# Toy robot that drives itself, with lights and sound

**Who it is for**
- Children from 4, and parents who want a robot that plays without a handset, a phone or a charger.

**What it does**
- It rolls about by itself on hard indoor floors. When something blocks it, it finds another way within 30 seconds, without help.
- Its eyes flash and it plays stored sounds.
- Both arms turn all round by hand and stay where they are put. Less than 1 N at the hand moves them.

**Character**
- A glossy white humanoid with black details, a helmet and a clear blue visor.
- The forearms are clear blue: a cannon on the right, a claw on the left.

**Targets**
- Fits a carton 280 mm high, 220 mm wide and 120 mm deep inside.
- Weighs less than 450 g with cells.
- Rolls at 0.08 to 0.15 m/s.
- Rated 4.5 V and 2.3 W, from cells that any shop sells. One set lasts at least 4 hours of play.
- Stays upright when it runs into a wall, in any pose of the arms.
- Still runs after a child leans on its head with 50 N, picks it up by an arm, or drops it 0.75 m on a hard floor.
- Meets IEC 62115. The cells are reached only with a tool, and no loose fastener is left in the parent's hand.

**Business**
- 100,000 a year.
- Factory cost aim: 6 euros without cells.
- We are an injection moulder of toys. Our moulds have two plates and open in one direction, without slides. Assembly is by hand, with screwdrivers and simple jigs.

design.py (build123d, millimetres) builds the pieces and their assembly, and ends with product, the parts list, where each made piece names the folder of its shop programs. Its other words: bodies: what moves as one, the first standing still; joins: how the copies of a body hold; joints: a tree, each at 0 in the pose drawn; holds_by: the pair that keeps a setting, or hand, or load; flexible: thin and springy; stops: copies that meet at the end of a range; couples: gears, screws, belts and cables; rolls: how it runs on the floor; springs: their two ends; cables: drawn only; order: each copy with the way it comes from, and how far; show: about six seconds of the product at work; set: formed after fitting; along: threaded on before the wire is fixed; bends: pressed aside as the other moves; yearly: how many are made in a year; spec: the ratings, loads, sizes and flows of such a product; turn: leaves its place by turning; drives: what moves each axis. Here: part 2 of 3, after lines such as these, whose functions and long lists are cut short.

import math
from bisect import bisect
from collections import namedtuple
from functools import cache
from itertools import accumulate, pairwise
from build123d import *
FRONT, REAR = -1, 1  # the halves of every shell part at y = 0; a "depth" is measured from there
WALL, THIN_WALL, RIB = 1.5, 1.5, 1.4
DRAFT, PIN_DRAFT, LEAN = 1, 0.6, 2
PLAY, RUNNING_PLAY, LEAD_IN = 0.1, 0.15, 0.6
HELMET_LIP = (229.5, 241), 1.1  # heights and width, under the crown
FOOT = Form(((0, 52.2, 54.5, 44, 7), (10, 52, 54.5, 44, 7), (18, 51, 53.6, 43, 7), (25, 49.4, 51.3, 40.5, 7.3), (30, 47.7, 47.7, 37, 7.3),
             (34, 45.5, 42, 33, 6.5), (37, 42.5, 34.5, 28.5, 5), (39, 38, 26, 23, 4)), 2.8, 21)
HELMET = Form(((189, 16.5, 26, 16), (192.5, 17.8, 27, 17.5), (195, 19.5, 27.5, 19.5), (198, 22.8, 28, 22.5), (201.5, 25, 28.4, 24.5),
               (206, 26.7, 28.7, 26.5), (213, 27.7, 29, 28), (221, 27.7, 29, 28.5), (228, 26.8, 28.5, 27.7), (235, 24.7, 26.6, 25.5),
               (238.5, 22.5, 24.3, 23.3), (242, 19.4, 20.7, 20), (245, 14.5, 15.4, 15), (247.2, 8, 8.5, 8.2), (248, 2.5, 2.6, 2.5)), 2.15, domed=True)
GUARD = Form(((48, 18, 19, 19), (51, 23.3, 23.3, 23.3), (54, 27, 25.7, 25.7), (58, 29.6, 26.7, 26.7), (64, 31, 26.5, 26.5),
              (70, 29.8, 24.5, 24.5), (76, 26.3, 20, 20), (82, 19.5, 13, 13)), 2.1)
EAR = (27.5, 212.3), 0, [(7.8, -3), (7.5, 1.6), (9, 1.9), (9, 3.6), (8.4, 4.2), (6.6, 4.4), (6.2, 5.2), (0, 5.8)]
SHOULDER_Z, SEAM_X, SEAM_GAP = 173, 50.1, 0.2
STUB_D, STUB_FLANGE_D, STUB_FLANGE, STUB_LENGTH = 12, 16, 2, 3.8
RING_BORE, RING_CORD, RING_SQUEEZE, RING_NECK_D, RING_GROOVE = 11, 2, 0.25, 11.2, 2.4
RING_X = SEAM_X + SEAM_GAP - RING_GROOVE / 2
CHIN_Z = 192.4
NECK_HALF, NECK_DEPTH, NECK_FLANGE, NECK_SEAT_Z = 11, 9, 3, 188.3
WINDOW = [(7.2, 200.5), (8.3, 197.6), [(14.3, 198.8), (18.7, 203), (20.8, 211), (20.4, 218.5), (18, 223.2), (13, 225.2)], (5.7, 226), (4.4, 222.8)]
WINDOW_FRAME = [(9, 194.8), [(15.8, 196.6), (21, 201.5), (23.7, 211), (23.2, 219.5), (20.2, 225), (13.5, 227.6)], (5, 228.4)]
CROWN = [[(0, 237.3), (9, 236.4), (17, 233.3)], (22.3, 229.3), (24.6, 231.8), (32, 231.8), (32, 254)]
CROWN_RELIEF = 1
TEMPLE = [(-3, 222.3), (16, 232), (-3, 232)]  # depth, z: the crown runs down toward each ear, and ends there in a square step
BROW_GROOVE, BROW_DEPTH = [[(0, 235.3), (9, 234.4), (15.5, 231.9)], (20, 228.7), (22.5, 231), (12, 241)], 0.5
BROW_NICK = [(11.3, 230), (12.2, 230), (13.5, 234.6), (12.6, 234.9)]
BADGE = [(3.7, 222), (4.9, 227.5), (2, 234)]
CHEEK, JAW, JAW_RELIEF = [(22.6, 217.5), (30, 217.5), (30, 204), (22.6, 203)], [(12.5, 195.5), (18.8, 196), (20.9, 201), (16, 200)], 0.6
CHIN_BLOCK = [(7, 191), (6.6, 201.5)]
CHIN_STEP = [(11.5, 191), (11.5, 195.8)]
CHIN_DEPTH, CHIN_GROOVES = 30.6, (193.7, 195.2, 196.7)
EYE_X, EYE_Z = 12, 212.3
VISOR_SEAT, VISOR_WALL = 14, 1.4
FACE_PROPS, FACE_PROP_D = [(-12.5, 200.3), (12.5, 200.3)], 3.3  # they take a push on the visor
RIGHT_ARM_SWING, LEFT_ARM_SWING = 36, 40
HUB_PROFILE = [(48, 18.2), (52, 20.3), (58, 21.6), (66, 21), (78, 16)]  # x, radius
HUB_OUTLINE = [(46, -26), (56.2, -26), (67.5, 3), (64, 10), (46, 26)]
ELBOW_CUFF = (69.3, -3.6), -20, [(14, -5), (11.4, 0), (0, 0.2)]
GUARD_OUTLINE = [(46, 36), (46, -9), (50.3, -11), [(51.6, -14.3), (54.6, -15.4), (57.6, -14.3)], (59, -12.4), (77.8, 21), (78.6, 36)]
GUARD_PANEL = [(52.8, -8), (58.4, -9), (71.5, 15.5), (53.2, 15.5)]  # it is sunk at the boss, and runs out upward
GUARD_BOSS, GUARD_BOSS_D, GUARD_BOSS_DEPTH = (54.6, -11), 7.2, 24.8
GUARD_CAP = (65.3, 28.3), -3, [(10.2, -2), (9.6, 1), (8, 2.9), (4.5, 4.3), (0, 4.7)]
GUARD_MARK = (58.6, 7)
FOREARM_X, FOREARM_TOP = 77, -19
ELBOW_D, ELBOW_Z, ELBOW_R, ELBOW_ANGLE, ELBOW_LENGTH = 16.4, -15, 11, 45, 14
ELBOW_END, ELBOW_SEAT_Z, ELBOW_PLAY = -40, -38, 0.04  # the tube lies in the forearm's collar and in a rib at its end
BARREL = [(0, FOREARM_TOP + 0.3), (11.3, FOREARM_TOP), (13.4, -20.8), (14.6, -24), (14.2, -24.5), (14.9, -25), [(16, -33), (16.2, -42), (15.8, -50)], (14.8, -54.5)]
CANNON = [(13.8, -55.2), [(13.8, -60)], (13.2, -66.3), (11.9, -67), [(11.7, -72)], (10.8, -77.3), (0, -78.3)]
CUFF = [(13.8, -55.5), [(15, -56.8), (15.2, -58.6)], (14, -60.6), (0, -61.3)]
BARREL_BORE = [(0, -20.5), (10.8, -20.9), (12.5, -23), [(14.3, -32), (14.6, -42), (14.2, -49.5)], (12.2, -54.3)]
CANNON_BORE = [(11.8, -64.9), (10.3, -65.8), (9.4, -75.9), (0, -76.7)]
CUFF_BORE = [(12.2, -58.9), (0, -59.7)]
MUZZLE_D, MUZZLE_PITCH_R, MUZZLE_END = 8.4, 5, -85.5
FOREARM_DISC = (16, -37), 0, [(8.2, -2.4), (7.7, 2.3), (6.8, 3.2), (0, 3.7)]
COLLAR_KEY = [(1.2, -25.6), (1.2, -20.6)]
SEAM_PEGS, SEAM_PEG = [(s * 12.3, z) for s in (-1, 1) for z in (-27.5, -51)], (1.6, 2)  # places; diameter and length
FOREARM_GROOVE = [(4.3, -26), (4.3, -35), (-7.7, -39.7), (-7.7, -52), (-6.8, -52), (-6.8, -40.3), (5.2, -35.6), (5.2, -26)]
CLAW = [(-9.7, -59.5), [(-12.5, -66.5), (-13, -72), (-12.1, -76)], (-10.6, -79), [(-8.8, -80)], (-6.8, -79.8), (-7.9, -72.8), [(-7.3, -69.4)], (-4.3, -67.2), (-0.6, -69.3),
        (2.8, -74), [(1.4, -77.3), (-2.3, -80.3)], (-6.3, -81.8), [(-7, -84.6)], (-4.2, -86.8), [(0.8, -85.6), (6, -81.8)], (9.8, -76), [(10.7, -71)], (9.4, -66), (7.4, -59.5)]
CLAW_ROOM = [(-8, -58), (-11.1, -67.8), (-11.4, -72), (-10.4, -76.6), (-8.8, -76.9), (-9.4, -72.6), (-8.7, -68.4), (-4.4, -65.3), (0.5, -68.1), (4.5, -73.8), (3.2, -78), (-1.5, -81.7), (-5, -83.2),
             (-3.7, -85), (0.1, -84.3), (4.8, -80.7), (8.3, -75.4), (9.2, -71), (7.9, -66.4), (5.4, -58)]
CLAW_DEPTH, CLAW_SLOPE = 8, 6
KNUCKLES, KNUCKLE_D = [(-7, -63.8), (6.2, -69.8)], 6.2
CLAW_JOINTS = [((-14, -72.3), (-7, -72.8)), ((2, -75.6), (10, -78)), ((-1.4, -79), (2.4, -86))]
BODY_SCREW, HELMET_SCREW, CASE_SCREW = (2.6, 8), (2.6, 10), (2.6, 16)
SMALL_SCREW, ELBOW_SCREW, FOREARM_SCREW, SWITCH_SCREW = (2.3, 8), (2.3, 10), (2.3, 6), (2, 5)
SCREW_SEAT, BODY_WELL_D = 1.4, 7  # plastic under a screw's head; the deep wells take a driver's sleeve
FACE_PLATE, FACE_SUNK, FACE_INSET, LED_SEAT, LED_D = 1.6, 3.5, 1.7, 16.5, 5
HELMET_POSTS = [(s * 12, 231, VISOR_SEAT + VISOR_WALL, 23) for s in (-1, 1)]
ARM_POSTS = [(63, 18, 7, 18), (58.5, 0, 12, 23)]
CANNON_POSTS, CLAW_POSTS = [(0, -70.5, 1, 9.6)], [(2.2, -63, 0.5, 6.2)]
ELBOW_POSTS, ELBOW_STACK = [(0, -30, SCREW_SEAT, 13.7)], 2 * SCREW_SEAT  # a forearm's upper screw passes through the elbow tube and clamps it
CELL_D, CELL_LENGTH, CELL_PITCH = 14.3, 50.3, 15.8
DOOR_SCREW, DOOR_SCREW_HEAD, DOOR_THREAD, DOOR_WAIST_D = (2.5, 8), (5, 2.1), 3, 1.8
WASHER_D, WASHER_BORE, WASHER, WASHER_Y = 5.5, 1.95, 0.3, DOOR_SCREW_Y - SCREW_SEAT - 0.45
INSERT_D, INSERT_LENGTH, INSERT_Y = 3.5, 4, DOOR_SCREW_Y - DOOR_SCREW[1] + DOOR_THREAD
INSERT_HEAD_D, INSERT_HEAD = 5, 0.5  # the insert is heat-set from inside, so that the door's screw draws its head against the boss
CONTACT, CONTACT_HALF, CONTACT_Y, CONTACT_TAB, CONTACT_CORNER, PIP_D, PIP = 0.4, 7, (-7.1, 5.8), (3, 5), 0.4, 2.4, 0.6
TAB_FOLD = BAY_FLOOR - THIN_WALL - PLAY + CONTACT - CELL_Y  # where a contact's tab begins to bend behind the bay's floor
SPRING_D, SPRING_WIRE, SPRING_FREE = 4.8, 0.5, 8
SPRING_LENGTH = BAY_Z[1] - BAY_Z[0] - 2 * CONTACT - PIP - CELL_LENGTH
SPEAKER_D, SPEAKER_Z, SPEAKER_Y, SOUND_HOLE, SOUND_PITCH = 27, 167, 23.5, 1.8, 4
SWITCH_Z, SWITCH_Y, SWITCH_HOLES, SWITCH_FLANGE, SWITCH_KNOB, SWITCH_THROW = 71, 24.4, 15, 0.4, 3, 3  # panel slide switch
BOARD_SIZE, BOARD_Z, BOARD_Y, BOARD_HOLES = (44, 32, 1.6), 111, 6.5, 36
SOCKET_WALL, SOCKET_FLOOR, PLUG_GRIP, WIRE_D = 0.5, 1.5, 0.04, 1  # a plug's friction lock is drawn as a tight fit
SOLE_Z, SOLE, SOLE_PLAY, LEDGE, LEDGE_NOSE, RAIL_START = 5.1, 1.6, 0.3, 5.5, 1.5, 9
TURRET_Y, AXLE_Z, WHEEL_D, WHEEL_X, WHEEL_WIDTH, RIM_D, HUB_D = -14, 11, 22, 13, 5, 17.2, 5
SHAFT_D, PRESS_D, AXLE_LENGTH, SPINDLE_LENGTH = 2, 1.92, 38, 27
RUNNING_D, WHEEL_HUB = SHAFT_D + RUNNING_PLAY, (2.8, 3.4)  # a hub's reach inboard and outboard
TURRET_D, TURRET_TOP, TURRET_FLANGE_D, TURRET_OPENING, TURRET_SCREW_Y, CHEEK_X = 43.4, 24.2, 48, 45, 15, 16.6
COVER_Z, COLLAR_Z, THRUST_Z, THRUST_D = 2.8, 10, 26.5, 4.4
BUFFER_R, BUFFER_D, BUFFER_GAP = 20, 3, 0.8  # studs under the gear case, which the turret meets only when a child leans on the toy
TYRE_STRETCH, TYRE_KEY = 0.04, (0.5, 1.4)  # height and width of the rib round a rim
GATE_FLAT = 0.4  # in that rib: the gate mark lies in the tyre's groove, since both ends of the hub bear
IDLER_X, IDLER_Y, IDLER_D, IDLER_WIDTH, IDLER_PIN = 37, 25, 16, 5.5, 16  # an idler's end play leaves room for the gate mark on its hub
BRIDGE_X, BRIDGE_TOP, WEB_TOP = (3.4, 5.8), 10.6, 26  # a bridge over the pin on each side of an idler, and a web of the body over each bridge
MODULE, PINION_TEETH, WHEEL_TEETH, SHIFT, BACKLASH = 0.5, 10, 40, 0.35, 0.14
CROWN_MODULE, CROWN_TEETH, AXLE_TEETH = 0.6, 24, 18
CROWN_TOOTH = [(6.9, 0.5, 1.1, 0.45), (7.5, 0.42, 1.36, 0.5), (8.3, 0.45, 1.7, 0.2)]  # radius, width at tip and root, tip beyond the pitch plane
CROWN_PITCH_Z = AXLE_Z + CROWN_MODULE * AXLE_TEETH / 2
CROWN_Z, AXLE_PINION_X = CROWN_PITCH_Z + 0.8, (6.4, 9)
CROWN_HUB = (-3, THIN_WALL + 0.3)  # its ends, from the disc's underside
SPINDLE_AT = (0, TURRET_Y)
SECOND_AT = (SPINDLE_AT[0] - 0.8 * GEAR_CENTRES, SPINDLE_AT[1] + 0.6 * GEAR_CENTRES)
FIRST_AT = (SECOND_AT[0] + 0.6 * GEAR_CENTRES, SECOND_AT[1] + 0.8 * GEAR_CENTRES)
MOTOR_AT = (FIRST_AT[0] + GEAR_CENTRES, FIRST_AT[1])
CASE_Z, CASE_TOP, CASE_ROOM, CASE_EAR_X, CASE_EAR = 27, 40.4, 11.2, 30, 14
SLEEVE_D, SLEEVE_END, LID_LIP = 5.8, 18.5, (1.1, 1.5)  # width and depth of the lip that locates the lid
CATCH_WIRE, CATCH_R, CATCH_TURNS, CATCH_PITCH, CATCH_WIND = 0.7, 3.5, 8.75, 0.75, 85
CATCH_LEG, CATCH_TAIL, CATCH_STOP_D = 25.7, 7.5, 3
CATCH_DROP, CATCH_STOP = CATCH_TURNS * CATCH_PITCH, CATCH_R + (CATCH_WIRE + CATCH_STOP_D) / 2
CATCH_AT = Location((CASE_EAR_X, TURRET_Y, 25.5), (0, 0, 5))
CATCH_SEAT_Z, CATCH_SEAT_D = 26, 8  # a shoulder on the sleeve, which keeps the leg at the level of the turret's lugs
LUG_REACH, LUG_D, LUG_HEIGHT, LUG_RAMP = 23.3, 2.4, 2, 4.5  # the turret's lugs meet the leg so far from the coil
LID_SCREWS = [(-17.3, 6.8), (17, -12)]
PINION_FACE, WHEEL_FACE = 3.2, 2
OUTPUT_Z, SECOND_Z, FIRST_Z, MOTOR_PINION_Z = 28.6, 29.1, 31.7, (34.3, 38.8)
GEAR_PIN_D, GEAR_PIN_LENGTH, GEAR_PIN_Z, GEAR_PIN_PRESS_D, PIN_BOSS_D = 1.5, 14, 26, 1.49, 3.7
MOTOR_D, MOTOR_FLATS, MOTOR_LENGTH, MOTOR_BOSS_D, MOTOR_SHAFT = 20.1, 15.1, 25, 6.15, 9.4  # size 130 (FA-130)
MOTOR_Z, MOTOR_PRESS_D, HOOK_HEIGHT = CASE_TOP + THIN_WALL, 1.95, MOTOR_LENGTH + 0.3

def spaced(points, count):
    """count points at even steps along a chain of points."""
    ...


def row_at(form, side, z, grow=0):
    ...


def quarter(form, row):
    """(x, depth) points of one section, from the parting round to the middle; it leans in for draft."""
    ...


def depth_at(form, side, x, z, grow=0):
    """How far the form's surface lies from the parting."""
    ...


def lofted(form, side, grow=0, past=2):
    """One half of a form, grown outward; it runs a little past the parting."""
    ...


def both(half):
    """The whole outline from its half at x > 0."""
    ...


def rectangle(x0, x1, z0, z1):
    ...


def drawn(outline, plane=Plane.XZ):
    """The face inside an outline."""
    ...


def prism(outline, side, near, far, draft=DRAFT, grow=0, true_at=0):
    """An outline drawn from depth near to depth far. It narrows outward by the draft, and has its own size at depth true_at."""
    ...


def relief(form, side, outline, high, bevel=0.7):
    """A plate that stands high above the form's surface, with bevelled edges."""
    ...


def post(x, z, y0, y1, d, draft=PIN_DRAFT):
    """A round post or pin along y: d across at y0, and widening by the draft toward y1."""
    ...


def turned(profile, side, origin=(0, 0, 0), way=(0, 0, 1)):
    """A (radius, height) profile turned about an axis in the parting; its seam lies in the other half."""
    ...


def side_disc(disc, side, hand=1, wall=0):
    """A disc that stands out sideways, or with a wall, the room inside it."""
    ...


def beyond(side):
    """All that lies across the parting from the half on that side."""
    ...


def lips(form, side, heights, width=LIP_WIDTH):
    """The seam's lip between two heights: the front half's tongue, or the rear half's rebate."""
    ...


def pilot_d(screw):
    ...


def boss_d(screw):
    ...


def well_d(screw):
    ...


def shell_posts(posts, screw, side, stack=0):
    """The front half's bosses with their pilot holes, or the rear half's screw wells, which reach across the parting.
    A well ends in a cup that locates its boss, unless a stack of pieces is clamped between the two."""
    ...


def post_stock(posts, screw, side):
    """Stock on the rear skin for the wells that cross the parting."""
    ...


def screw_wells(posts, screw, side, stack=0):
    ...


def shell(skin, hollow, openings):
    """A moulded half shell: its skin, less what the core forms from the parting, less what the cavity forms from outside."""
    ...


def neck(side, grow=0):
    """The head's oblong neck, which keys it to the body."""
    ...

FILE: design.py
@cache
def helmet_skin(side):
    with BuildPart() as skin:
        add(lofted(HELMET, side))
        if side == FRONT:
            groove, *nicks = (prism(outline, side, 6, 35, -DRAFT, true_at=25) for outline in (both(BROW_GROOVE), BROW_NICK, [(-x, z) for x, z in BROW_NICK]))
            cheek = prism(CHEEK, side, 7, 35, -DRAFT, true_at=12)
            add([recess - lofted(HELMET, side, -BROW_DEPTH, 3) for recess in (groove + nicks, cheek, cheek.mirror(Plane.YZ))], mode=Mode.SUBTRACT, clean=False)
        temples = Solid.extrude(drawn([(side * depth, z) for depth, z in TEMPLE], Plane.YZ.offset(-30)), (60, 0, 0))
        add(lofted(HELMET, side, CROWN_RELIEF, 2.6) & (prism(both(CROWN), side, -3, 35, 4, true_at=25) + temples), clean=False)
        if side == FRONT:
            add(relief(HELMET, side, both(WINDOW_FRAME), 0.9, 0.6), clean=False)
            add([relief(HELMET, side, [(s * x, z) for x, z in JAW], JAW_RELIEF, 0.5) for s in (-1, 1)], clean=False)
            add(relief(HELMET, side, both(BADGE), 2.3, 0.3), clean=False)
            add(lofted(HELMET, side, 1.4, 2.3) & prism(both(CHIN_STEP), side, 15, 35, 3, true_at=27), clean=False)
            add(prism(both(CHIN_BLOCK), side, 22, CHIN_DEPTH, 5, true_at=CHIN_DEPTH), clean=False)
            add([prism(rectangle(-5.4, 5.4, z - 0.15, z + 0.15), side, CHIN_DEPTH - 0.4, CHIN_DEPTH + 0.2, -30, true_at=CHIN_DEPTH - 0.4)
                 for z in CHIN_GROOVES], mode=Mode.SUBTRACT, clean=False)
        add(prism(rectangle(-40, 40, CHIN_Z, 260), side, -4, 40, PIN_DRAFT), mode=Mode.INTERSECT, clean=False)
        add([side_disc(EAR, side, hand) for hand in (-1, 1)], clean=False)
        add(neck(side), clean=False)
        half, top = NECK_HALF + NECK_FLANGE, NECK_SEAT_Z - PLAY
        add(prism(rectangle(-half, half, top - WALL, top), side, -1.5, NECK_DEPTH + NECK_FLANGE, PIN_DRAFT), clean=False)
        if side == REAR:
            add(post_stock(HELMET_POSTS, HELMET_SCREW, side) + [post(x, z, 0.7, -VISOR_SEAT, FACE_PROP_D + 1, 0) for x, z in FACE_PROPS], clean=False)
    return skin.part


@cache
def helmet_hollow(side):
    with BuildPart() as room:
        add(lofted(HELMET, side, -WALL, 3) & prism(rectangle(-40, 40, CHIN_Z + WALL, 260), side, -4, 40, PIN_DRAFT))
        add([side_disc(EAR, side, hand, WALL) for hand in (-1, 1)], clean=False)
        add(prism(rectangle(-NECK_HALF, NECK_HALF, NECK_SEAT_Z - 5, CHIN_Z + 5), side, -2.5, NECK_DEPTH - THIN_WALL, DRAFT, -THIN_WALL), clean=False)
        if side == FRONT:
            add(prism(both(WINDOW), side, 12, 36, DRAFT, true_at=25), clean=False)
            add(prism(rectangle(-4.8, 4.8, CHIN_Z + WALL + 0.4, 198.8), side, 15, CHIN_DEPTH - 2.3, DRAFT, true_at=28), clean=False)
            add(beyond(side) - lips(HELMET, side, *HELMET_LIP), clean=False)
        else:
            add(lips(HELMET, side, *HELMET_LIP), clean=False)
            add(beyond(side), clean=False)
            add([post(x, z, FACE_PLATE + RUNNING_PLAY - VISOR_SEAT, 40, FACE_PROP_D) for x, z in FACE_PROPS], mode=Mode.SUBTRACT, clean=False)
        add(shell_posts(HELMET_POSTS, HELMET_SCREW, side, VISOR_WALL + FACE_PLATE), mode=Mode.SUBTRACT, clean=False)
    return room.part


def helmet_half(side):
    return helmet_skin(side), helmet_hollow(side), screw_wells(HELMET_POSTS, HELMET_SCREW, side, VISOR_WALL + FACE_PLATE)


def make_front_helmet():
    return shell(*helmet_half(FRONT))


def make_rear_helmet():
    return shell(*helmet_half(REAR))


def visor_tabs():
    """The outline of the ears by which the helmet's screws hold visor and face plate."""
    x, z, *_ = HELMET_POSTS[1]
    return [(x - 4, 224.6), (x + 4, 223.6), (x + 4, z), [(x + 2.8, z + 2.8), (x, z + 4), (x - 2.8, z + 2.8)], (x - 4, z)]


def make_visor():
    window = both(WINDOW)
    with BuildPart() as visor:
        add(lofted(HELMET, FRONT, 0.3) & prism(window, FRONT, VISOR_SEAT, 35, DRAFT, -PLAY, 25))
        tab = prism(visor_tabs(), FRONT, VISOR_SEAT, VISOR_SEAT + VISOR_WALL, 3, true_at=VISOR_SEAT)
        add([tab, tab.mirror(Plane.YZ)])
        add(lofted(HELMET, FRONT, 0.3 - VISOR_WALL) & prism(window, FRONT, VISOR_SEAT - 1, 35, DRAFT, -PLAY - 1.2, 25), mode=Mode.SUBTRACT)
        add([post(x, z, -depth - 1, 1 - VISOR_SEAT, HELMET_SCREW[0] + 0.2, 0) for x, z, depth, _ in HELMET_POSTS], mode=Mode.SUBTRACT)
    return visor.part


def face_dome(wall, near):
    """The part of the face plate that follows the visor, close behind it."""
    return lofted(HELMET, FRONT, -FACE_SUNK - wall) & prism(both(WINDOW), FRONT, near, 35, DRAFT, -FACE_INSET - wall, 25)


def make_face_plate():
    foot, cheek, brow = WINDOW[1], WINDOW[2], WINDOW[3]
    with BuildPart() as plate:
        with BuildSketch(Plane.XZ.offset(VISOR_SEAT)):
            tab = drawn(visor_tabs(), Plane.XY)
            add([drawn(both([foot, cheek, brow]), Plane.XY), tab, tab.mirror(Plane.YZ)])
            with Locations(*(p[:2] for p in HELMET_POSTS)):
                Circle(HELMET_SCREW[0] / 2 + 0.1, mode=Mode.SUBTRACT)
        extrude(amount=FACE_PLATE, dir=(0, 1, 0))
        add(face_dome(0, VISOR_SEAT - 0.5))
        add(face_dome(RIB, VISOR_SEAT - 3) - [post(x, EYE_Z, -LED_SEAT, -30, LED_D + 2.7, DRAFT) for x in (-EYE_X, EYE_X)], mode=Mode.SUBTRACT)
        add([post(x, EYE_Z, -LED_SEAT, -30, LED_D + 2 * PLAY) for x in (-EYE_X, EYE_X)], mode=Mode.SUBTRACT)
    return plate.part


# ---------------------------------------------------------------- arms (the left one is drawn; the right one mirrors it)

def guard(side, grow=0, past=2):
    return lofted(GUARD, side, grow, past).rotate(Axis.Y, 90)


def guard_cap(side, wall=0):
    (x, z), tilt, profile = GUARD_CAP
    root, rim, *dome, top = [(r * (1 - 1.4 * wall / profile[0][0]), height - wall) for r, height in profile]
    return turned([(0, root[1]), root, rim, dome, top], side, (x, 0, z), (-math.sin(math.radians(tilt)), 0, math.cos(math.radians(tilt))))


def hub(side, wall=0):
    line = [(r - wall, x) for x, r in HUB_PROFILE]
    return turned([(0, line[0][1]), line[0], line[1:-1], line[-1], (0, line[-1][1])], side, way=(1, 0, 0))


def elbow(side, wall=0):
    """The bent tube from the shoulder down into the forearm."""
    end, bend = ELBOW_END - 1 - wall, Axis((FOREARM_X - ELBOW_R, 0, ELBOW_Z), (0, -1, 0))
    with BuildPart() as tube:
        with BuildSketch(Plane((FOREARM_X, 0, ELBOW_Z), (0, -side, 0), (0, 0, 1))) as bore:
            Circle(ELBOW_D / 2 - wall)
        face = bore.sketch.face()
        extrude(face, ELBOW_Z - end, (0, 0, -1))
        revolve(face, bend, ELBOW_ANGLE)
        extrude(face.rotate(bend, ELBOW_ANGLE), ELBOW_LENGTH - 1 + wall)
    return tube.part


def seam_face(side, inset=0):
    """All that lies inboard of the arm's face at the shoulder seam."""
    return prism(rectangle(30, SEAM_X + SEAM_GAP + inset, -45, 45), side, -6, 40, -PIN_DRAFT)


def stub(side):
    """From the arm inward: the ring's neck, the journal, and the flange that the body halves trap."""
    neck_r, r, flange = RING_NECK_D / 2, STUB_D / 2, STUB_FLANGE_D / 2
    step, back = RING_X - RING_GROOVE / 2, SEAM_X - STUB_LENGTH
    return turned([(0, SEAM_X + 1), (neck_r, SEAM_X + 1), (neck_r, step + 0.2), (r, step + 0.1), (r, back), (flange - LEAD_IN, back - 0.05), (flange, back - LEAD_IN),
                   (flange, back - STUB_FLANGE + 0.6), (flange - 0.5, back - STUB_FLANGE + 0.1), (0, back - STUB_FLANGE - 0.2)], side, way=(1, 0, 0))


def elbow_well(side, wall=0):
    """The well in the elbow tube that takes a forearm's screw boss, or with a wall, the plastic round it."""
    (_, z, floor, _), d = ELBOW_POSTS[0], (boss_d(ELBOW_SCREW) if side == FRONT else well_d(ELBOW_SCREW) + 2.4) + RUNNING_PLAY
    if wall:
        return post(FOREARM_X, z, 0, side * 10, d + 2 * wall)
    return post(FOREARM_X, z, side * floor, side * 10, d) + post(FOREARM_X, z, -side * 0.5, side * 2, ELBOW_SCREW[0] + 0.2, 0)


@cache
def upper_arm_skin(side):
    with BuildPart() as hood:
        add(guard(side) & prism(GUARD_OUTLINE, side, -3, 32, DRAFT, true_at=22))
        add(prism(GUARD_PANEL, side, 12, 32, -3, true_at=24) - guard(side, -0.3, 2.3).translate((0, 0, 1)), mode=Mode.SUBTRACT, clean=False)
        add(guard_cap(side), clean=False)
        add(post(*GUARD_BOSS, side * GUARD_BOSS_DEPTH, side * 19, GUARD_BOSS_D - 0.6, 3), clean=False)
    with BuildPart() as skin:
        add(hub(side) & prism(HUB_OUTLINE, side, -2.5, 30, DRAFT, true_at=10))
        add(hood.part, clean=False)
        add(seam_face(side), mode=Mode.SUBTRACT, clean=False)
        add([side_disc(ELBOW_CUFF, side), elbow(side), stub(side)], clean=False)
        add(prism(rectangle(FOREARM_X - 12, FOREARM_X + 12, ELBOW_END - 5, ELBOW_END), side, -10, 10, -DRAFT), mode=Mode.SUBTRACT, clean=False)
        if side == REAR:
            add(post_stock(ARM_POSTS, SMALL_SCREW, side), clean=False)
    return skin.part


@cache
def upper_arm_hollow(side):
    with BuildPart() as room:
        add(hub(side, THIN_WALL) & prism(HUB_OUTLINE, side, -3.5, 30, DRAFT, -THIN_WALL, 10))
        add(guard(side, -WALL, 3) & prism(GUARD_OUTLINE, side, -4, 32, DRAFT, -THIN_WALL - 0.2, 22), clean=False)
        add(guard_cap(side, WALL), clean=False)
        add(seam_face(side, WALL), mode=Mode.SUBTRACT, clean=False)
        add([side_disc(ELBOW_CUFF, side, wall=THIN_WALL), elbow(side, THIN_WALL)], clean=False)
        bore, floor = RING_NECK_D / 2 - WALL, SEAM_X - STUB_LENGTH
        add(turned([(0, floor - 0.2), (bore, floor), (bore, SEAM_X + 3), (0, SEAM_X + 3)], side, way=(1, 0, 0)), clean=False)
        add(beyond(side), clean=False)
        add([*shell_posts(ARM_POSTS, SMALL_SCREW, side), elbow_well(side, 1.2)], mode=Mode.SUBTRACT, clean=False)
    return room.part


def upper_arm_half(side):
    mark = depth_at(GUARD, side, GUARD_MARK[1], GUARD_MARK[0]) - 0.8
    dimples = [post(*GUARD_BOSS, side * (GUARD_BOSS_DEPTH - 0.7), side * (GUARD_BOSS_DEPTH + 1), 3.2, 20), post(*GUARD_MARK, side * mark, side * (mark + 2), 1.6, 25)]
    return upper_arm_skin(side), upper_arm_hollow(side), dimples[:2 if side == FRONT else 1] + screw_wells(ARM_POSTS, SMALL_SCREW, side) + [elbow_well(side)]


@cache
def make_left_upper_arm_front():
    return shell(*upper_arm_half(FRONT))


@cache
def make_left_upper_arm_rear():
    return shell(*upper_arm_half(REAR))


def make_right_upper_arm_front():
    return mirror(make_left_upper_arm_front(), Plane.YZ)


def make_right_upper_arm_rear():
    return mirror(make_left_upper_arm_rear(), Plane.YZ)


def claw_slab(side, grow=0):
    """What the claw's thickness is cut from: it thins toward the tips."""
    drop = math.tan(math.radians(CLAW_SLOPE)) * 35
    face = drawn([(-side * 5, -55), (side * (CLAW_DEPTH + grow + 0.5), -55), (side * (CLAW_DEPTH + grow + 0.5 - drop), -90), (-side * 5, -90)], Plane.YZ.offset(-20))
    return Solid.extrude(face, (40, 0, 0))


def muzzles(side):
    """The cannon's four barrels."""
    with BuildPart() as cluster:
        with BuildSketch(Plane.XY.offset(MUZZLE_END - 2)):
            with PolarLocations(MUZZLE_PITCH_R, 4):
                Circle(MUZZLE_D / 2)
            Circle(MUZZLE_PITCH_R)
        extrude(amount=12)
        add(turned([(0, -70), (10, -70), (10, MUZZLE_END + 0.4), (0, MUZZLE_END - 0.6)], side), mode=Mode.INTERSECT)
    return cluster.part


@cache
def forearm_skin(hand, side):
    """hand: 1 is the claw on the left arm, -1 the cannon on the right. The forearm's axis is z."""
    with BuildPart() as skin:
        add(turned(BARREL + (CUFF if hand > 0 else CANNON), side))
        add([side_disc(FOREARM_DISC, side, s) for s in (-1, 1)])
        if side == FRONT:
            inner = [(0, -23), (14.3, -23), [(15.6, -33), (15.8, -42), (15.4, -50)], (14.6, -53.5), (0, -53.5)]
            add(prism([(hand * x, z) for x, z in FOREARM_GROOVE], side, 10, 18, -DRAFT, true_at=15) - turned(inner, side), mode=Mode.SUBTRACT)
            add(prism(both(COLLAR_KEY), side, 10, 18, 5, true_at=14) & turned([(0, -19.5), (12.4, -19.5), (14, -21), (15.5, -25), (15, -26), (0, -26)], side))
        if hand > 0:
            with BuildPart(mode=Mode.PRIVATE) as claw:
                add(prism(CLAW, side, -2, 10, DRAFT) & claw_slab(side))
                for a, b in CLAW_JOINTS:
                    add(prism([a, b, (b[0] + 0.4, b[1] + 0.6), (a[0] + 0.4, a[1] + 0.6)], side, 4, 9, -DRAFT, true_at=6) - claw_slab(side, -0.4), mode=Mode.SUBTRACT)
                for x, z in KNUCKLES:
                    add(post(x, z, side * 9, side * 6, KNUCKLE_D - 0.4, 4) & claw_slab(side, 0.8))
                    add(post(x, z, side * 6, side * 10, KNUCKLE_D - 2.6, 4) - claw_slab(side, 0.3), mode=Mode.SUBTRACT)
            add(claw.part)
        else:
            add(muzzles(side))
        if side == REAR:
            add(post_stock(forearm_posts(hand), FOREARM_SCREW, side))
    return skin.part


def seam_pegs(side):
    """Bosses along a forearm's seam, with pegs on the rear half and their holes in the front half."""
    d, length = SEAM_PEG
    if side == FRONT:
        return [post(x, z, -PLAY, -16, d + 2.2) - post(x, z, 0, -length - 0.5, d + RUNNING_PLAY, 0) for x, z in SEAM_PEGS]
    return [post(x, z, PLAY, 16, d + 2.2) + post(x, z, -length, 1, d, 0) for x, z in SEAM_PEGS]


def forearm_posts(hand):
    return CLAW_POSTS if hand > 0 else CANNON_POSTS

@cache
def forearm_hollow(hand, side):
    r = (ELBOW_D + ELBOW_PLAY) / 2
    with BuildPart() as room:
        add(turned(BARREL_BORE + (CUFF_BORE if hand > 0 else CANNON_BORE), side))
        add([side_disc(FOREARM_DISC, side, s, THIN_WALL) for s in (-1, 1)])
        add(prism(rectangle(-20, 20, ELBOW_SEAT_Z - RIB, ELBOW_SEAT_Z), side, -1, 17, -PIN_DRAFT, true_at=15), mode=Mode.SUBTRACT)
        add(turned([(0, ELBOW_END - 1), (r, ELBOW_END - 1), (r, FOREARM_TOP + 1), (0, FOREARM_TOP + 2)], side))
        if hand > 0:
            add(prism(CLAW_ROOM, side, -2.5, 10, PIN_DRAFT, true_at=3) & claw_slab(side, -THIN_WALL))
        else:
            r, reach = MUZZLE_D / 2 - THIN_WALL, MUZZLE_PITCH_R + MUZZLE_D / 2 - THIN_WALL - 0.4
            add(prism(rectangle(-reach, reach, MUZZLE_END + THIN_WALL, -74), side, -2.5, r - 0.3))
            add(prism(rectangle(-r + 0.3, r - 0.3, MUZZLE_END + THIN_WALL + 0.2, -73.5), side, -2, reach))
        add(beyond(side), clean=False)
        posts = shell_posts(forearm_posts(hand), FOREARM_SCREW, side) + shell_posts(ELBOW_POSTS, ELBOW_SCREW, side, ELBOW_STACK)
        add(posts + seam_pegs(side), mode=Mode.SUBTRACT, clean=False)
    return room.part


def forearm_half(hand, side):
    wells = screw_wells(forearm_posts(hand), FOREARM_SCREW, side) + screw_wells(ELBOW_POSTS, ELBOW_SCREW, side, ELBOW_STACK)
    return forearm_skin(hand, side), forearm_hollow(hand, side), wells


def make_cannon_front():
    return shell(*forearm_half(-1, FRONT))


def make_cannon_rear():
    return shell(*forearm_half(-1, REAR))


def make_claw_front():
    return shell(*forearm_half(1, FRONT))


def make_claw_rear():
    return shell(*forearm_half(1, REAR))


# ---------------------------------------------------------------- sole and drive

UP = (Align.CENTER, Align.CENTER, Align.MIN)


def pillar(at, z0, z1, d, draft=PIN_DRAFT):
    """A round boss or bore along z: d across at z0, and widening by the draft toward z1."""
    plane, length = Plane((*at, z0), (1, 0, 0), (0, 0, z1 - z0)), abs(z1 - z0)
    return Solid.make_cone(d / 2, d / 2 + length * math.tan(math.radians(draft)), length, plane) if draft else Solid.make_cylinder(d / 2, length, plane)


def countersink(at, mouth, d, size, way=1):
    """The lead-in of a bore along z that opens upward, or downward."""
    return pillar(at, mouth - way * (size + 0.1), mouth, d - 0.2, 45)


def upright_pilot(at, mouth, floor, screw):
    return pillar(at, mouth, floor, pilot_d(screw) + 0.1, -PIN_DRAFT)


def bridge_windows():
    """The room under the sole's bridges, which is open downward."""
    with BuildPart() as windows:
        with Locations(*((x, IDLER_Y, SOLE_Z) for x in (-IDLER_X, IDLER_X))):
            Box(2 * (BRIDGE_X[1] + PLAY), RUNNING_D, (IDLER_D + SHAFT_D) / 2 + 0.02 - SOLE_Z, align=UP)
    return windows.part


def make_sole():
    top, edges = SOLE_Z + SOLE, []
    for side in (FRONT, REAR):
        points = spaced(quarter(FOOT, row_at(FOOT, side, top, -WALL - SOLE_PLAY)), 14)
        edges += [Edge.make_spline([(s * x, side * depth) for x, depth in points]) for s in (-1, 1)]
    idlers, ears = [(s * IDLER_X, IDLER_Y) for s in (-1, 1)], [(s * CASE_EAR_X, TURRET_Y) for s in (-1, 1)]
    with BuildPart() as sole:
        with BuildSketch(Plane.XY.offset(SOLE_Z)):
            add(Face(Wire(edges)))
        extrude(amount=SOLE, dir=(0, 0, 1))
        add(pillar(SPINDLE_AT, COLLAR_Z, SOLE_Z + 1, TURRET_OPENING + 2 * RIB + 0.2, DRAFT))
        add(pillar(SPINDLE_AT, SOLE_Z - 0.1, AXLE_Z, TURRET_OPENING, DRAFT), mode=Mode.SUBTRACT)
        add([pillar(at, SLEEVE_END, SOLE_Z + 1, boss_d(CASE_SCREW)) for at in ears])
        with BuildSketch(Plane.XY.offset(top)):  # gussets, on which the catch spring stands
            with Locations(*ears):
                Rectangle(1.3, 12)
        extrude(amount=SLEEVE_END - top, taper=PIN_DRAFT)
        add([upright_pilot(at, SLEEVE_END, SLEEVE_END - 7.5, CASE_SCREW) for at in ears], mode=Mode.SUBTRACT)
        add([pillar(at, SLEEVE_END - 9, SOLE_Z, 3) for at in ears], mode=Mode.SUBTRACT)
        # Each idler's pin is pushed in from the side, over two cradles and under two bridges, up to a wall.
        with BuildSketch(Plane.XY.offset(top)):
            with GridLocations(2 * IDLER_X - 1.6, 0, 2, 1), Locations((0, IDLER_Y)):
                Rectangle(IDLER_PIN + 1.4, SHAFT_D + 3)
        extrude(amount=BRIDGE_TOP - top, taper=DRAFT)
        cradle = IDLER_PIN / 2 + PLAY - BRIDGE_X[1]
        with Locations(*((x, y, (IDLER_D - RUNNING_D) / 2) for x, y in idlers)), GridLocations(2 * BRIDGE_X[1] + cradle, 0, 2, 1):
            Box(cradle, RUNNING_D, 5, align=UP, mode=Mode.SUBTRACT)
        add(bridge_windows(), mode=Mode.SUBTRACT)
        with BuildSketch(Plane.XY.offset(SOLE_Z)):
            with Locations(*idlers):
                RectangleRounded(2 * BRIDGE_X[0], IDLER_D + 0.8, 0.8)
        extrude(amount=IDLER_D / 2, taper=-DRAFT, mode=Mode.SUBTRACT)
    return sole.part


def case_plan(grow):
    """The gear case in plan: an outline round the four shafts."""
    with BuildSketch() as plan:
        Polygon(SPINDLE_AT, MOTOR_AT, FIRST_AT, SECOND_AT, align=None)
        offset(amount=CASE_ROOM + grow)
    return plan.sketch


def catch_point(x, y):
    """A point given from the catch spring's coil, whose leg runs along -x, in plan."""
    return tuple((CATCH_AT * Pos(x, y)).position)[:2]


def make_gear_case():
    floor, ears = CASE_Z + THIN_WALL, [(s * CASE_EAR_X, TURRET_Y) for s in (-1, 1)]
    with BuildPart() as case:
        with BuildSketch(Plane.XY.offset(CASE_Z)):
            add(case_plan(THIN_WALL + 0.3))
            with Locations(SPINDLE_AT):
                SlotCenterToCenter(2 * CASE_EAR_X, CASE_EAR)
                Circle(BUFFER_R + 2)
            with Locations(*LID_SCREWS):
                Circle(boss_d(SMALL_SCREW) / 2 + 0.6)
        extrude(amount=THIN_WALL, taper=2)
        add([pillar(at, CASE_Z, SLEEVE_END, SLEEVE_D, -PIN_DRAFT) for at in ears])
        add(pillar(catch_point(0, 0), CATCH_SEAT_Z, CASE_Z, CATCH_SEAT_D, DRAFT))
        add([pillar(at, CASE_Z, end, CASE_SCREW[0] + 0.2) for at in ears for end in (floor, SLEEVE_END)], mode=Mode.SUBTRACT)
        add(pillar(catch_point(-CATCH_STOP, CATCH_STOP), CASE_Z, SLEEVE_END - 0.5, CATCH_STOP_D, -PIN_DRAFT))
        with Locations(SPINDLE_AT), PolarLocations(BUFFER_R, 4, 45):
            add(pillar((0, 0), CASE_Z, TURRET_TOP + BUFFER_GAP, BUFFER_D, -DRAFT))
        with BuildSketch(Plane.XY.offset(floor)):
            add(case_plan(THIN_WALL))
        extrude(amount=CASE_TOP - floor, taper=PIN_DRAFT)
        with BuildSketch(Plane.XY.offset(CASE_TOP)):
            add(case_plan(0.1))
        extrude(amount=CASE_TOP - floor, dir=(0, 0, -1), taper=PIN_DRAFT, mode=Mode.SUBTRACT)
        add([pillar(at, CASE_TOP, floor, boss_d(SMALL_SCREW)) for at in LID_SCREWS])
        add([upright_pilot(at, CASE_TOP, floor + 1, SMALL_SCREW) for at in LID_SCREWS], mode=Mode.SUBTRACT)
        add(pillar(SPINDLE_AT, THRUST_Z, CASE_Z, THRUST_D, 10))
        add([pillar(SPINDLE_AT, THRUST_Z, floor, RUNNING_D), countersink(SPINDLE_AT, floor, RUNNING_D, 0.3)], mode=Mode.SUBTRACT)
        for at, z in ((SECOND_AT, SECOND_Z), (FIRST_AT, FIRST_Z)):
            add([pillar(at, GEAR_PIN_Z - 1, CASE_Z, PIN_BOSS_D, DRAFT), pillar(at, z - PLAY, floor, PIN_BOSS_D - 0.1, DRAFT)])
            add([pillar(at, GEAR_PIN_Z, z, GEAR_PIN_PRESS_D, 0), countersink(at, z - PLAY, GEAR_PIN_PRESS_D, 0.3)], mode=Mode.SUBTRACT)
    return case.part


def make_gear_case_lid():
    flat, top = MOTOR_FLATS / 2, MOTOR_Z + HOOK_HEIGHT
    gap = 0.35 - (top - MOTOR_Z) * math.tan(math.radians(PIN_DRAFT))
    with BuildPart() as lid:
        with BuildSketch(Plane.XY.offset(CASE_TOP)):
            add(case_plan(THIN_WALL))
            with Locations(*LID_SCREWS):
                Circle(boss_d(SMALL_SCREW) / 2 + 0.6)
                Circle(SMALL_SCREW[0] / 2 + 0.1, mode=Mode.SUBTRACT)
            with Locations(MOTOR_AT):
                Circle((MOTOR_BOSS_D + PLAY / 2) / 2, mode=Mode.SUBTRACT)
                with GridLocations(0, 2 * flat - 2.6, 1, 2):
                    Rectangle(6.6, 3.3, mode=Mode.SUBTRACT)  # windows under the hooks
        extrude(amount=THIN_WALL)
        add(countersink(MOTOR_AT, MOTOR_Z, MOTOR_BOSS_D + PLAY / 2, 0.3), mode=Mode.SUBTRACT)
        with BuildPart(mode=Mode.PRIVATE) as lip:
            with BuildSketch(Plane.XY.offset(CASE_TOP)):
                add(case_plan(PLAY / 2))
            extrude(amount=LID_LIP[1], dir=(0, 0, -1), taper=15)
            with BuildSketch(Plane.XY.offset(CASE_TOP)):
                add(case_plan(-LID_LIP[0]))
            extrude(amount=LID_LIP[1], dir=(0, 0, -1), mode=Mode.SUBTRACT)
        add(lip.part)
        for at, z, d in ((SECOND_AT, SECOND_Z, GEAR_PIN_D), (FIRST_AT, FIRST_Z, GEAR_PIN_D), (SPINDLE_AT, SECOND_Z + 1, SHAFT_D)):
            mouth, hole = z + PINION_FACE + WHEEL_FACE + 2 * PLAY, d + (PLAY if d < SHAFT_D else RUNNING_PLAY)
            add(pillar(at, mouth, CASE_TOP, d + 2.1))
            add([pillar(at, z, MOTOR_Z - (d < SHAFT_D) * RIB, hole, 0), countersink(at, mouth, hole, 0.5, -1)], mode=Mode.SUBTRACT)
        # Two cradles round the motor's can, and two hooks that snap over its end.
        with BuildPart(mode=Mode.PRIVATE) as cradles:
            add(pillar(MOTOR_AT, MOTOR_Z + 7, MOTOR_Z, MOTOR_D + 2 * RIB))
            add(pillar(MOTOR_AT, MOTOR_Z, MOTOR_Z + 7, MOTOR_D + 2 * PLAY), mode=Mode.SUBTRACT)
            with BuildSketch(Plane.XY.offset(MOTOR_Z)):
                with Locations(MOTOR_AT):
                    Rectangle(2 * MOTOR_D, 9)
            extrude(amount=8, taper=DRAFT, mode=Mode.INTERSECT)
        add(cradles.part)
        for s in (-1, 1):
            with BuildPart(mode=Mode.PRIVATE) as hook:
                with BuildSketch(Plane.YZ.offset(MOTOR_AT[0])):
                    corners = [(flat + 0.35, MOTOR_Z), (flat + 2.3, MOTOR_Z), (flat + 1.3, top + 2.6), (flat + 0.3, top + 2.6), (flat - 0.7, top + 0.6), (flat - 0.7, top), (flat + gap, top)]
                    add(drawn([(MOTOR_AT[1] + s * y, z) for y, z in corners], Plane.XY))
                extrude(amount=4, both=True)
                with BuildSketch(Plane.XY.offset(MOTOR_Z)):
                    with Locations(MOTOR_AT):
                        Rectangle(6, 2 * MOTOR_D)
                extrude(amount=MOTOR_LENGTH + 4, taper=PIN_DRAFT, mode=Mode.INTERSECT)
            add(hook.part)
    return lid.part


def turret_cup(height, wall):
    """What turret and cover share: a cup from the axle's level, with two cheeks that bear the axle."""
    way, inside = math.copysign(1, height), abs(height) - wall
    with BuildPart() as cup:
        with BuildSketch():
            Circle(TURRET_D / 2)
        extrude(amount=abs(height), dir=(0, 0, way), taper=DRAFT)
        with BuildPart(mode=Mode.SUBTRACT):
            with BuildSketch():
                Circle(TURRET_D / 2 - THIN_WALL)
            extrude(amount=inside, dir=(0, 0, way), taper=DRAFT)
            with BuildSketch():
                with GridLocations(2 * CHEEK_X + 6.2, 0, 2, 1):
                    Rectangle(6, RUNNING_D + 2)
            extrude(amount=inside, dir=(0, 0, way), taper=-PIN_DRAFT, mode=Mode.SUBTRACT)
        Cylinder(RUNNING_D / 2, AXLE_LENGTH + 0.4, rotation=(0, 90, 0), mode=Mode.SUBTRACT)
    return cup.part


def turret_lug():
    """A peg that meets the catch spring's leg while the wheels point straight; a ramp on its back lifts the leg if the turret is turned the wrong way."""
    x, y = catch_point(-LUG_REACH, CATCH_R + (CATCH_WIRE + LUG_D) / 2)
    at, roof = Vector(x, y - TURRET_Y), TURRET_TOP - AXLE_Z
    back = at.normalized().rotate(Axis.Z, 110)
    with BuildPart() as lug:
        with BuildSketch(Plane(at + Vector(0, 0, roof), back, back.cross(Vector(0, 0, 1)))):
            Polygon((0, 0), (LUG_RAMP, 0), (LUG_D / 2, LUG_HEIGHT), (0, LUG_HEIGHT), align=None)
        extrude(amount=LUG_D / 2 - 0.2, both=True)
        add(pillar((at.X, at.Y), roof, roof + LUG_HEIGHT, LUG_D, 0))
    return lug.part


def make_turret():
    """It turns on the spindle and carries the toy on the end of its hub, greased. The bores' play lets it rock by 2 degrees, so that both wheels bear."""
    top, hub = TURRET_TOP - AXLE_Z, (CROWN_Z + CROWN_HUB[1] + RUNNING_PLAY - AXLE_Z, THRUST_Z - 0.02 - AXLE_Z)
    with BuildPart() as turret:
        add(turret_cup(top, THIN_WALL))
        with BuildSketch():
            Circle(TURRET_FLANGE_D / 2)
            Circle(TURRET_D / 2 - 0.5, mode=Mode.SUBTRACT)
        extrude(amount=RIB)
        add([pillar((0, 0), end, top - 1, HUB_D, DRAFT) for end in hub])
        add(bore(RUNNING_D, *hub), mode=Mode.SUBTRACT)
        lug = turret_lug()
        add([lug, lug.rotate(Axis.Z, 180)])
        for y in (-TURRET_SCREW_Y, TURRET_SCREW_Y):
            add(pillar((0, y), -1, top - 1, boss_d(SMALL_SCREW)))
            add(upright_pilot((0, y), -1, top - THIN_WALL - 1, SMALL_SCREW), mode=Mode.SUBTRACT)
    return turret.part


def make_turret_cover():
    bottom = COVER_Z - AXLE_Z
    with BuildPart() as cover:
        add(turret_cup(bottom, RIB))
        with BuildSketch(Plane.XY.offset(bottom)):
            with GridLocations(2 * WHEEL_X, 0, 2, 1):
                RectangleRounded(WHEEL_WIDTH + 1, WHEEL_D - 3, 0.8)
        extrude(amount=RIB, mode=Mode.SUBTRACT)
        with BuildSketch(Plane.XY.offset(bottom + RIB)):  # a rib that keeps the loose wheel in its slot
            with Locations((WHEEL_HUB[0] + 2 * PLAY - WHEEL_X, 0)):
                Rectangle(1.3, HUB_D, align=(Align.MIN, Align.CENTER))
        extrude(amount=-bottom - RIB - RUNNING_D / 2 - 2 * PLAY, taper=PIN_DRAFT)
        for at in ((0, -TURRET_SCREW_Y), (0, TURRET_SCREW_Y)):
            add(pillar(at, 0, bottom + 1, well_d(SMALL_SCREW) + 2.4))
            add([pillar(at, -1, 0, boss_d(SMALL_SCREW) + RUNNING_PLAY, 3), pillar(at, -1 - SCREW_SEAT, bottom, well_d(SMALL_SCREW)),
                 pillar(at, bottom, 0, SMALL_SCREW[0] + 0.2, 0)], mode=Mode.SUBTRACT)
    return cover.part


def make_catch_spring():
    # Its coils are drawn as the tube that they fill
    with BuildPart() as spring:
        with BuildSketch(Plane.XZ):
            with Locations((CATCH_R, -CATCH_DROP / 2)):
                Rectangle(CATCH_WIRE + 0.02, CATCH_DROP + CATCH_WIRE + 0.02)
        revolve(axis=Axis.Z)
        for start, way, length in (((0, CATCH_R, 0), (-1, 0, 0), CATCH_LEG), ((-CATCH_R, 0, -CATCH_DROP), (0, 1, 0), CATCH_TAIL)):
            with BuildSketch(Plane(start, z_dir=way)):
                Circle(CATCH_WIRE / 2)
            extrude(amount=length)
    return spring.part


def gear_outline(module, teeth, shift=0, addendum=1):
    """Involute teeth of 20 degrees, the first one on +x."""
    angle, pitch = math.radians(20), module * teeth / 2
    base, root, tip = pitch * math.cos(angle), pitch - (1.25 - shift) * module, pitch + (addendum + shift) * module
    involute = lambda a: math.tan(a) - a
    thickness = module * (math.pi / 2 + 2 * shift * math.tan(angle)) - BACKLASH / 2
    half = lambda r: thickness / (2 * pitch) + involute(angle) - involute(math.acos(min(base / r, 1)))
    start, outline = max(base, root), []
    for k in range(teeth):
        at = lambda r, s: (r * math.cos(a := 2 * math.pi * k / teeth + s * half(r)), r * math.sin(a))
        mid = start + 0.4 * (tip - start)
        tooth = [at(start, -1), [at(mid, -1)], at(tip, -1), at(tip, 1), [at(mid, 1)], at(start, 1)]
        outline += [at(root, -1), *tooth, at(root, 1)] if root < base else tooth
    return drawn(outline, Plane.XY)


def pinion_outline():
    return gear_outline(MODULE, PINION_TEETH, SHIFT, 0.85)


def wheel_outline():
    return gear_outline(MODULE, WHEEL_TEETH, -SHIFT)


def bore(d, z0, z1):
    """A gear's or wheel's bore, with a lead-in at each end."""
    return turned([(0, z0), (d / 2 + 0.2, z0), (d / 2, z0 + 0.3), (d / 2, z1 - 0.3), (d / 2 + 0.2, z1), (0, z1)], FRONT)


def make_motor_pinion():
    face = MOTOR_PINION_Z[1] - MOTOR_PINION_Z[0]
    with BuildPart() as pinion:
        extrude(pinion_outline(), face, (0, 0, 1))
        add(bore(MOTOR_PRESS_D, 0, face), mode=Mode.SUBTRACT)
    return pinion.part


def make_compound_gear():
    with BuildPart() as gear:
        extrude(pinion_outline(), PINION_FACE, (0, 0, 1))
        extrude(wheel_outline().translate((0, 0, PINION_FACE)), WHEEL_FACE, (0, 0, 1))
        add(bore(GEAR_PIN_D + RUNNING_PLAY, 0, PINION_FACE + WHEEL_FACE), mode=Mode.SUBTRACT)
    return gear.part


def make_output_gear():
    with BuildPart() as gear:
        Cylinder(HUB_D / 2, PINION_FACE, align=UP)
        extrude(wheel_outline().translate((0, 0, PINION_FACE - WHEEL_FACE - 0.3)), WHEEL_FACE + 0.3, (0, 0, 1))
        add(bore(PRESS_D, 0, PINION_FACE), mode=Mode.SUBTRACT)
    return gear.part


def make_crown_gear():
    """The teeth hang from the disc's underside, with a gap on +x."""
    pitch, (bottom, top) = CROWN_PITCH_Z - CROWN_Z, CROWN_HUB
    tooth = Solid.make_loft([Wire.make_polygon([(r, -root / 2, 0), (r, root / 2, 0), (r, tip / 2, pitch - reach), (r, -tip / 2, pitch - reach)])
                             for r, tip, root, reach in CROWN_TOOTH], ruled=True)
    with BuildPart() as crown:
        Cylinder(CROWN_TOOTH[-1][0] + 0.3, THIN_WALL, align=UP)
        add(pillar((0, 0), bottom, top, HUB_D, DRAFT))
        with PolarLocations(0, CROWN_TEETH, 180 / CROWN_TEETH):
            add(tooth)
        add(bore(PRESS_D, bottom, top), mode=Mode.SUBTRACT)
    return crown.part


def make_axle_pinion():
    face, length = AXLE_PINION_X[1] - AXLE_PINION_X[0], WHEEL_X - WHEEL_HUB[0] - AXLE_PINION_X[0]
    with BuildPart() as pinion:
        extrude(gear_outline(CROWN_MODULE, AXLE_TEETH), face, (0, 0, 1))
        Cylinder(HUB_D / 2, length, align=UP)
        add(bore(PRESS_D, 0, length), mode=Mode.SUBTRACT)
    return pinion.part


def tyre_key(r):
    """The section of the rib round a rim, and of the groove in its tyre."""
    high, half = TYRE_KEY[0], TYRE_KEY[1] / 2
    return drawn([(r - 0.5, -half), (r, -half), (r + high, 0.2 - half), (r + high, half - 0.2), (r, half), (r - 0.5, half)], Plane.XY)


def dished_wheel(d, width, hub, hole, keyed=False):
    """A rim and a hub on a web, about z; hub: how far it reaches each way. A keyed rim has a rib that keeps its tyre, with a flat for the gate."""
    rim, web = d / 2, RIB / 2
    with BuildPart() as wheel:
        with BuildSketch(Plane.XZ):
            Polygon((0, -hub[0]), (HUB_D / 2 - 0.1, -hub[0]), (HUB_D / 2, -web), (rim - RIB - 0.1, -web), (rim - RIB, -width / 2), (rim - 0.3, -width / 2),
                    (rim, 0.3 - width / 2), (rim, width / 2 - 0.3), (rim - 0.3, width / 2), (rim - RIB, width / 2), (rim - RIB - 0.1, web), (HUB_D / 2, web),
                    (HUB_D / 2 - 0.1, hub[1]), (0, hub[1]), align=None)
            if keyed:
                add(tyre_key(rim))
        revolve(axis=Axis.Z)
        add(bore(hole, -hub[0], hub[1]), mode=Mode.SUBTRACT)
        if keyed:
            split(bisect_by=Plane.YZ.offset(rim + TYRE_KEY[0] - GATE_FLAT), keep=Keep.BOTTOM)
    return wheel.part


def make_drive_wheel():
    return dished_wheel(RIM_D, WHEEL_WIDTH, WHEEL_HUB, PRESS_D, keyed=True)


def make_loose_wheel():
    return dished_wheel(RIM_D, WHEEL_WIDTH, WHEEL_HUB, RUNNING_D, keyed=True)


def make_idler():
    return dished_wheel(IDLER_D, IDLER_WIDTH, (IDLER_WIDTH / 2 + 0.25,) * 2, RUNNING_D)


def make_tyre():
    inside = RIM_D / 2 * (1 - TYRE_STRETCH)
    with BuildPart() as tyre:
        Cylinder(WHEEL_D / 2, WHEEL_WIDTH)
        fillet(tyre.edges().filter_by(GeomType.CIRCLE), 1)
        Hole(inside)
        with BuildSketch(Plane.XZ):
            add(tyre_key(inside))
        revolve(axis=Axis.Z, mode=Mode.SUBTRACT)
    return tyre.part


def shaft(d, length):
    with BuildPart() as rod:
        Cylinder(d / 2, length, align=UP)
        chamfer(rod.edges().filter_by(GeomType.CIRCLE), d / 10)
    return rod.part


def make_axle():
    return shaft(SHAFT_D, AXLE_LENGTH)  # the knurl under pinion and drive wheel is drawn plain


def make_spindle():
    return shaft(SHAFT_D, SPINDLE_LENGTH)  # the knurls under crown gear and output gear are drawn plain


# ---------------------------------------------------------------- electrics

def contact_corners(pips):
    (low, high), half, neck = CONTACT_Y, pips[-1] + CONTACT_HALF, CONTACT_TAB[0] / 2
    return both([(neck, low - CONTACT_TAB[1]), (neck, low), (half, low), (half, high)])


def contact_plate(pips, folded):
    """A stamped plate with a pip for each cell, which meets its plus end or centres its spring. Its tab passes through the bay's floor and is folded over."""
    with BuildPart() as plate:
        with BuildSketch() as blank:
            Polygon(*contact_corners(pips), align=None)
            fillet(blank.vertices(), CONTACT_CORNER)
        extrude(amount=CONTACT)
        with Locations(*((x, 0, CONTACT) for x in pips)):
            Cone(PIP_D / 2 + PIP, PIP_D / 2, PIP, align=UP)
        with Locations(*((x, 0, 0) for x in pips)):
            Cone(PIP_D / 2 + PIP, PIP_D / 2, PIP, align=UP, mode=Mode.SUBTRACT)
        if folded:
            split(bisect_by=Plane.XZ.offset(-TAB_FOLD), keep=Keep.BOTTOM)
            cut, bend = plate.faces().sort_by(Axis.Y)[0], Axis((0, TAB_FOLD, 2 * CONTACT), (-1, 0, 0))
            revolve(cut, bend, 90)
            extrude(cut.rotate(bend, 90), TAB_FOLD - CONTACT_Y[0] + CONTACT_TAB[1] - 1.5 * CONTACT * math.pi / 2, (0, 0, 1))
    return plate.part


def make_end_contact(folded=True):
    return contact_plate([0], folded)


def make_bridge_contact(folded=True):
    return contact_plate([-CELL_PITCH / 2, CELL_PITCH / 2], folded)


def make_contact_spring():
    # A coil of three free turns, drawn as the tube that it fills
    with BuildPart() as spring:
        Cylinder(SPRING_D / 2, SPRING_LENGTH, align=UP)
        Hole(SPRING_D / 2 - SPRING_WIRE)
    return spring.part


def make_board():
    with BuildPart() as board:
        with BuildSketch():
            RectangleRounded(*BOARD_SIZE[:2], 2)
            with GridLocations(BOARD_HOLES, 0, 2, 1):
                Circle(1.35, mode=Mode.SUBTRACT)
        extrude(amount=BOARD_SIZE[2])
    return board.part


# ---------------------------------------------------------------- bought parts

def make_screw(screw):
    d, length = screw
    with BuildPart() as part:
        with BuildSketch(Plane.XZ):
            Polygon((0, -length), (0.1 * d, -length), (d / 2, 0.8 * d - length), (d / 2, 0), (0.95 * d, 0), (0.95 * d, 0.48 * d), (0.63 * d, 0.83 * d), (0, 0.83 * d), align=None)
        revolve(axis=Axis.Z)
        with Locations((0, 0, 0.45 * d)), PolarLocations(0, 2, 0, 180):
            Box(d, 0.22 * d, d, align=UP, mode=Mode.SUBTRACT)
    return part.part


def make_door_screw():
    (d, length), (head_d, head), waist = DOOR_SCREW, DOOR_SCREW_HEAD, DOOR_WAIST_D / 2
    r, shoulder = d / 2, DOOR_THREAD - length
    with BuildPart() as screw:
        with BuildSketch(Plane.XZ):
            Polygon((0, -length), (r - 0.3, -length), (r, 0.3 - length), (r, shoulder), (waist, shoulder), (waist, 0), (head_d / 2, 0), (head_d / 2, 0.45 * head),
                    (0.3 * head_d, head), (0, head), align=None)
        revolve(axis=Axis.Z)
        with Locations((0, 0, 0.45 * head)), PolarLocations(0, 2, 0, 180):
            Box(d, 0.22 * d, d, align=UP, mode=Mode.SUBTRACT)
    return screw.part


def make_door_washer():
    with BuildPart() as washer:
        with BuildSketch():
            Circle(WASHER_D / 2)
            Circle(WASHER_BORE / 2, mode=Mode.SUBTRACT)
            with PolarLocations(0, 3):
                Rectangle(WASHER_D / 2 - 0.8, 0.4, align=(Align.MIN, Align.CENTER), mode=Mode.SUBTRACT)
        extrude(amount=WASHER)
    return washer.part


def make_door_insert():
    # Its knurl, which melts into the boss, is drawn at the size of the hole
    with BuildPart() as insert:
        with Locations((0, 0, -INSERT_LENGTH)):
            Cylinder(INSERT_D / 2, INSERT_LENGTH, align=UP)
        chamfer(insert.edges().sort_by(Axis.Z)[-1], LEAD_IN / 2)
        with Locations((0, 0, -INSERT_LENGTH - INSERT_HEAD)):
            Cylinder(INSERT_HEAD_D / 2, INSERT_HEAD, align=UP)
        Hole(DOOR_SCREW[0] / 2)
    return insert.part


def plug_section(connector, tight=0):
    """A plug's body, with the rib that keys it, about the middle of its two pins."""
    width, depth = (size - 2 * SOCKET_WALL + tight for size in connector.size[:2])
    with BuildSketch() as body:
        with Locations((0, connector.off)):
            Rectangle(width, depth)
            Rectangle(connector.pitch, depth / 2 + SOCKET_WALL, align=(Align.CENTER, Align.MIN))
    return body.sketch


def make_socket(connector):
    with BuildPart() as header:
        with Locations((0, connector.off)):
            Box(*connector.size, align=UP)
        extrude(plug_section(connector).translate((0, 0, SOCKET_FLOOR)), connector.mated, mode=Mode.SUBTRACT)
    return header.part


def make_plug(connector):
    with BuildPart() as plug:
        extrude(plug_section(connector, PLUG_GRIP).translate((0, 0, SOCKET_FLOOR)), connector.mated - SOCKET_FLOOR)
        with Locations((0, 0, connector.mated)), GridLocations(connector.pitch, 0, 2, 1):
            Hole(WIRE_D / 2 + 0.02, 2)
    return plug.part


def make_motor():
    with BuildPart() as motor:
        with BuildSketch():
            Circle(MOTOR_D / 2)
            Rectangle(MOTOR_D + 1, MOTOR_FLATS, mode=Mode.INTERSECT)
        extrude(amount=-MOTOR_LENGTH)
        Cylinder(MOTOR_BOSS_D / 2, 1.7, align=UP)
        with Locations((0, 0, -MOTOR_LENGTH - 2)):
            Cylinder(5, 2, align=UP)
            with GridLocations(15, 0, 2, 1):
                Box(0.4, 2, 2, align=UP)  # solder tags
        with Locations((0, 0, -MOTOR_LENGTH)):
            Cylinder(SHAFT_D / 2 + 0.02, MOTOR_LENGTH + 2, align=UP, mode=Mode.SUBTRACT)
    return motor.part


def make_motor_shaft():
    with BuildPart() as rotor:
        with Locations((0, 0, 0.1 - MOTOR_LENGTH)):
            add(shaft(SHAFT_D, MOTOR_LENGTH + MOTOR_SHAFT - 0.1))
    return rotor.part


def make_cell():
    r = CELL_D / 2
    with BuildPart() as cell:
        with BuildSketch(Plane.XZ):
            Polygon((0, 0), (r - 0.4, 0), (r, 0.5), (r, 48.6), (r - 0.4, 49.1), (2.55, 49.1), (2.55, CELL_LENGTH), (0, CELL_LENGTH), align=None)
        revolve(axis=Axis.Z)
    return cell.part


def make_led():
    with BuildPart() as led:
        Cylinder(LED_D / 2, 8.6, align=UP)
        fillet(led.edges().sort_by(Axis.Z)[-1], LED_D / 2 - 0.15)
        Cylinder(2.9, 1, align=UP)
        with Locations((0, 0, -4)), GridLocations(2.5, 0, 2, 1):
            Box(0.5, 0.5, 4, align=UP)
    return led.part


def make_speaker():
    r = SPEAKER_D / 2
    with BuildPart() as speaker:
        with BuildSketch(Plane.XZ):
            Polygon((0, 1), (r - 2, 0.6), (r - 1.8, 0), (r, 0), (r, 2.2), (r - 1.5, 2.2), (8, 3.4), (8, 5.6), (0, 5.6), align=None)
        revolve(axis=Axis.Z)
        with Locations((0, -10, 2)):
            Box(8, 3, 1.6, align=UP)  # solder pads
    return speaker.part


def make_switch():
    with BuildPart() as switch:
        with BuildSketch():
            Rectangle(19.5, 5.7)
            with GridLocations(SWITCH_HOLES, 0, 2, 1):
                Circle(1.1, mode=Mode.SUBTRACT)
        extrude(amount=SWITCH_FLANGE)
        Box(10.6, 5.7, 5.4, align=UP)
        Box(SWITCH_KNOB + SWITCH_THROW, SWITCH_KNOB + PLAY, 3, align=UP, mode=Mode.SUBTRACT)
        with Locations((0, 0, 5.4)), GridLocations(3, 0, 3, 1):
            Box(0.5, 1.5, 3, align=UP)  # solder tags
    return switch.part


def make_switch_slider():
    with BuildPart() as slider:
        with Locations((0, 0, -8)):
            Box(SWITCH_KNOB, SWITCH_KNOB, 10.95, align=UP)
    return slider.part


def make_friction_ring():
    with BuildPart() as o_ring:
        Torus((RING_BORE + RING_CORD) / 2, RING_CORD / 2)
    return o_ring.part


# ---------------------------------------------------------------- assembly

FORWARD, BACKWARD, DOWNWARD, ACROSS = (90, 0, 0), (-90, 0, 0), (180, 0, 0), (0, 90, 0)  # where a piece's own z points
RIGHT_ARM = Location((0, 0, SHOULDER_Z), (-RIGHT_ARM_SWING, 0, 0))
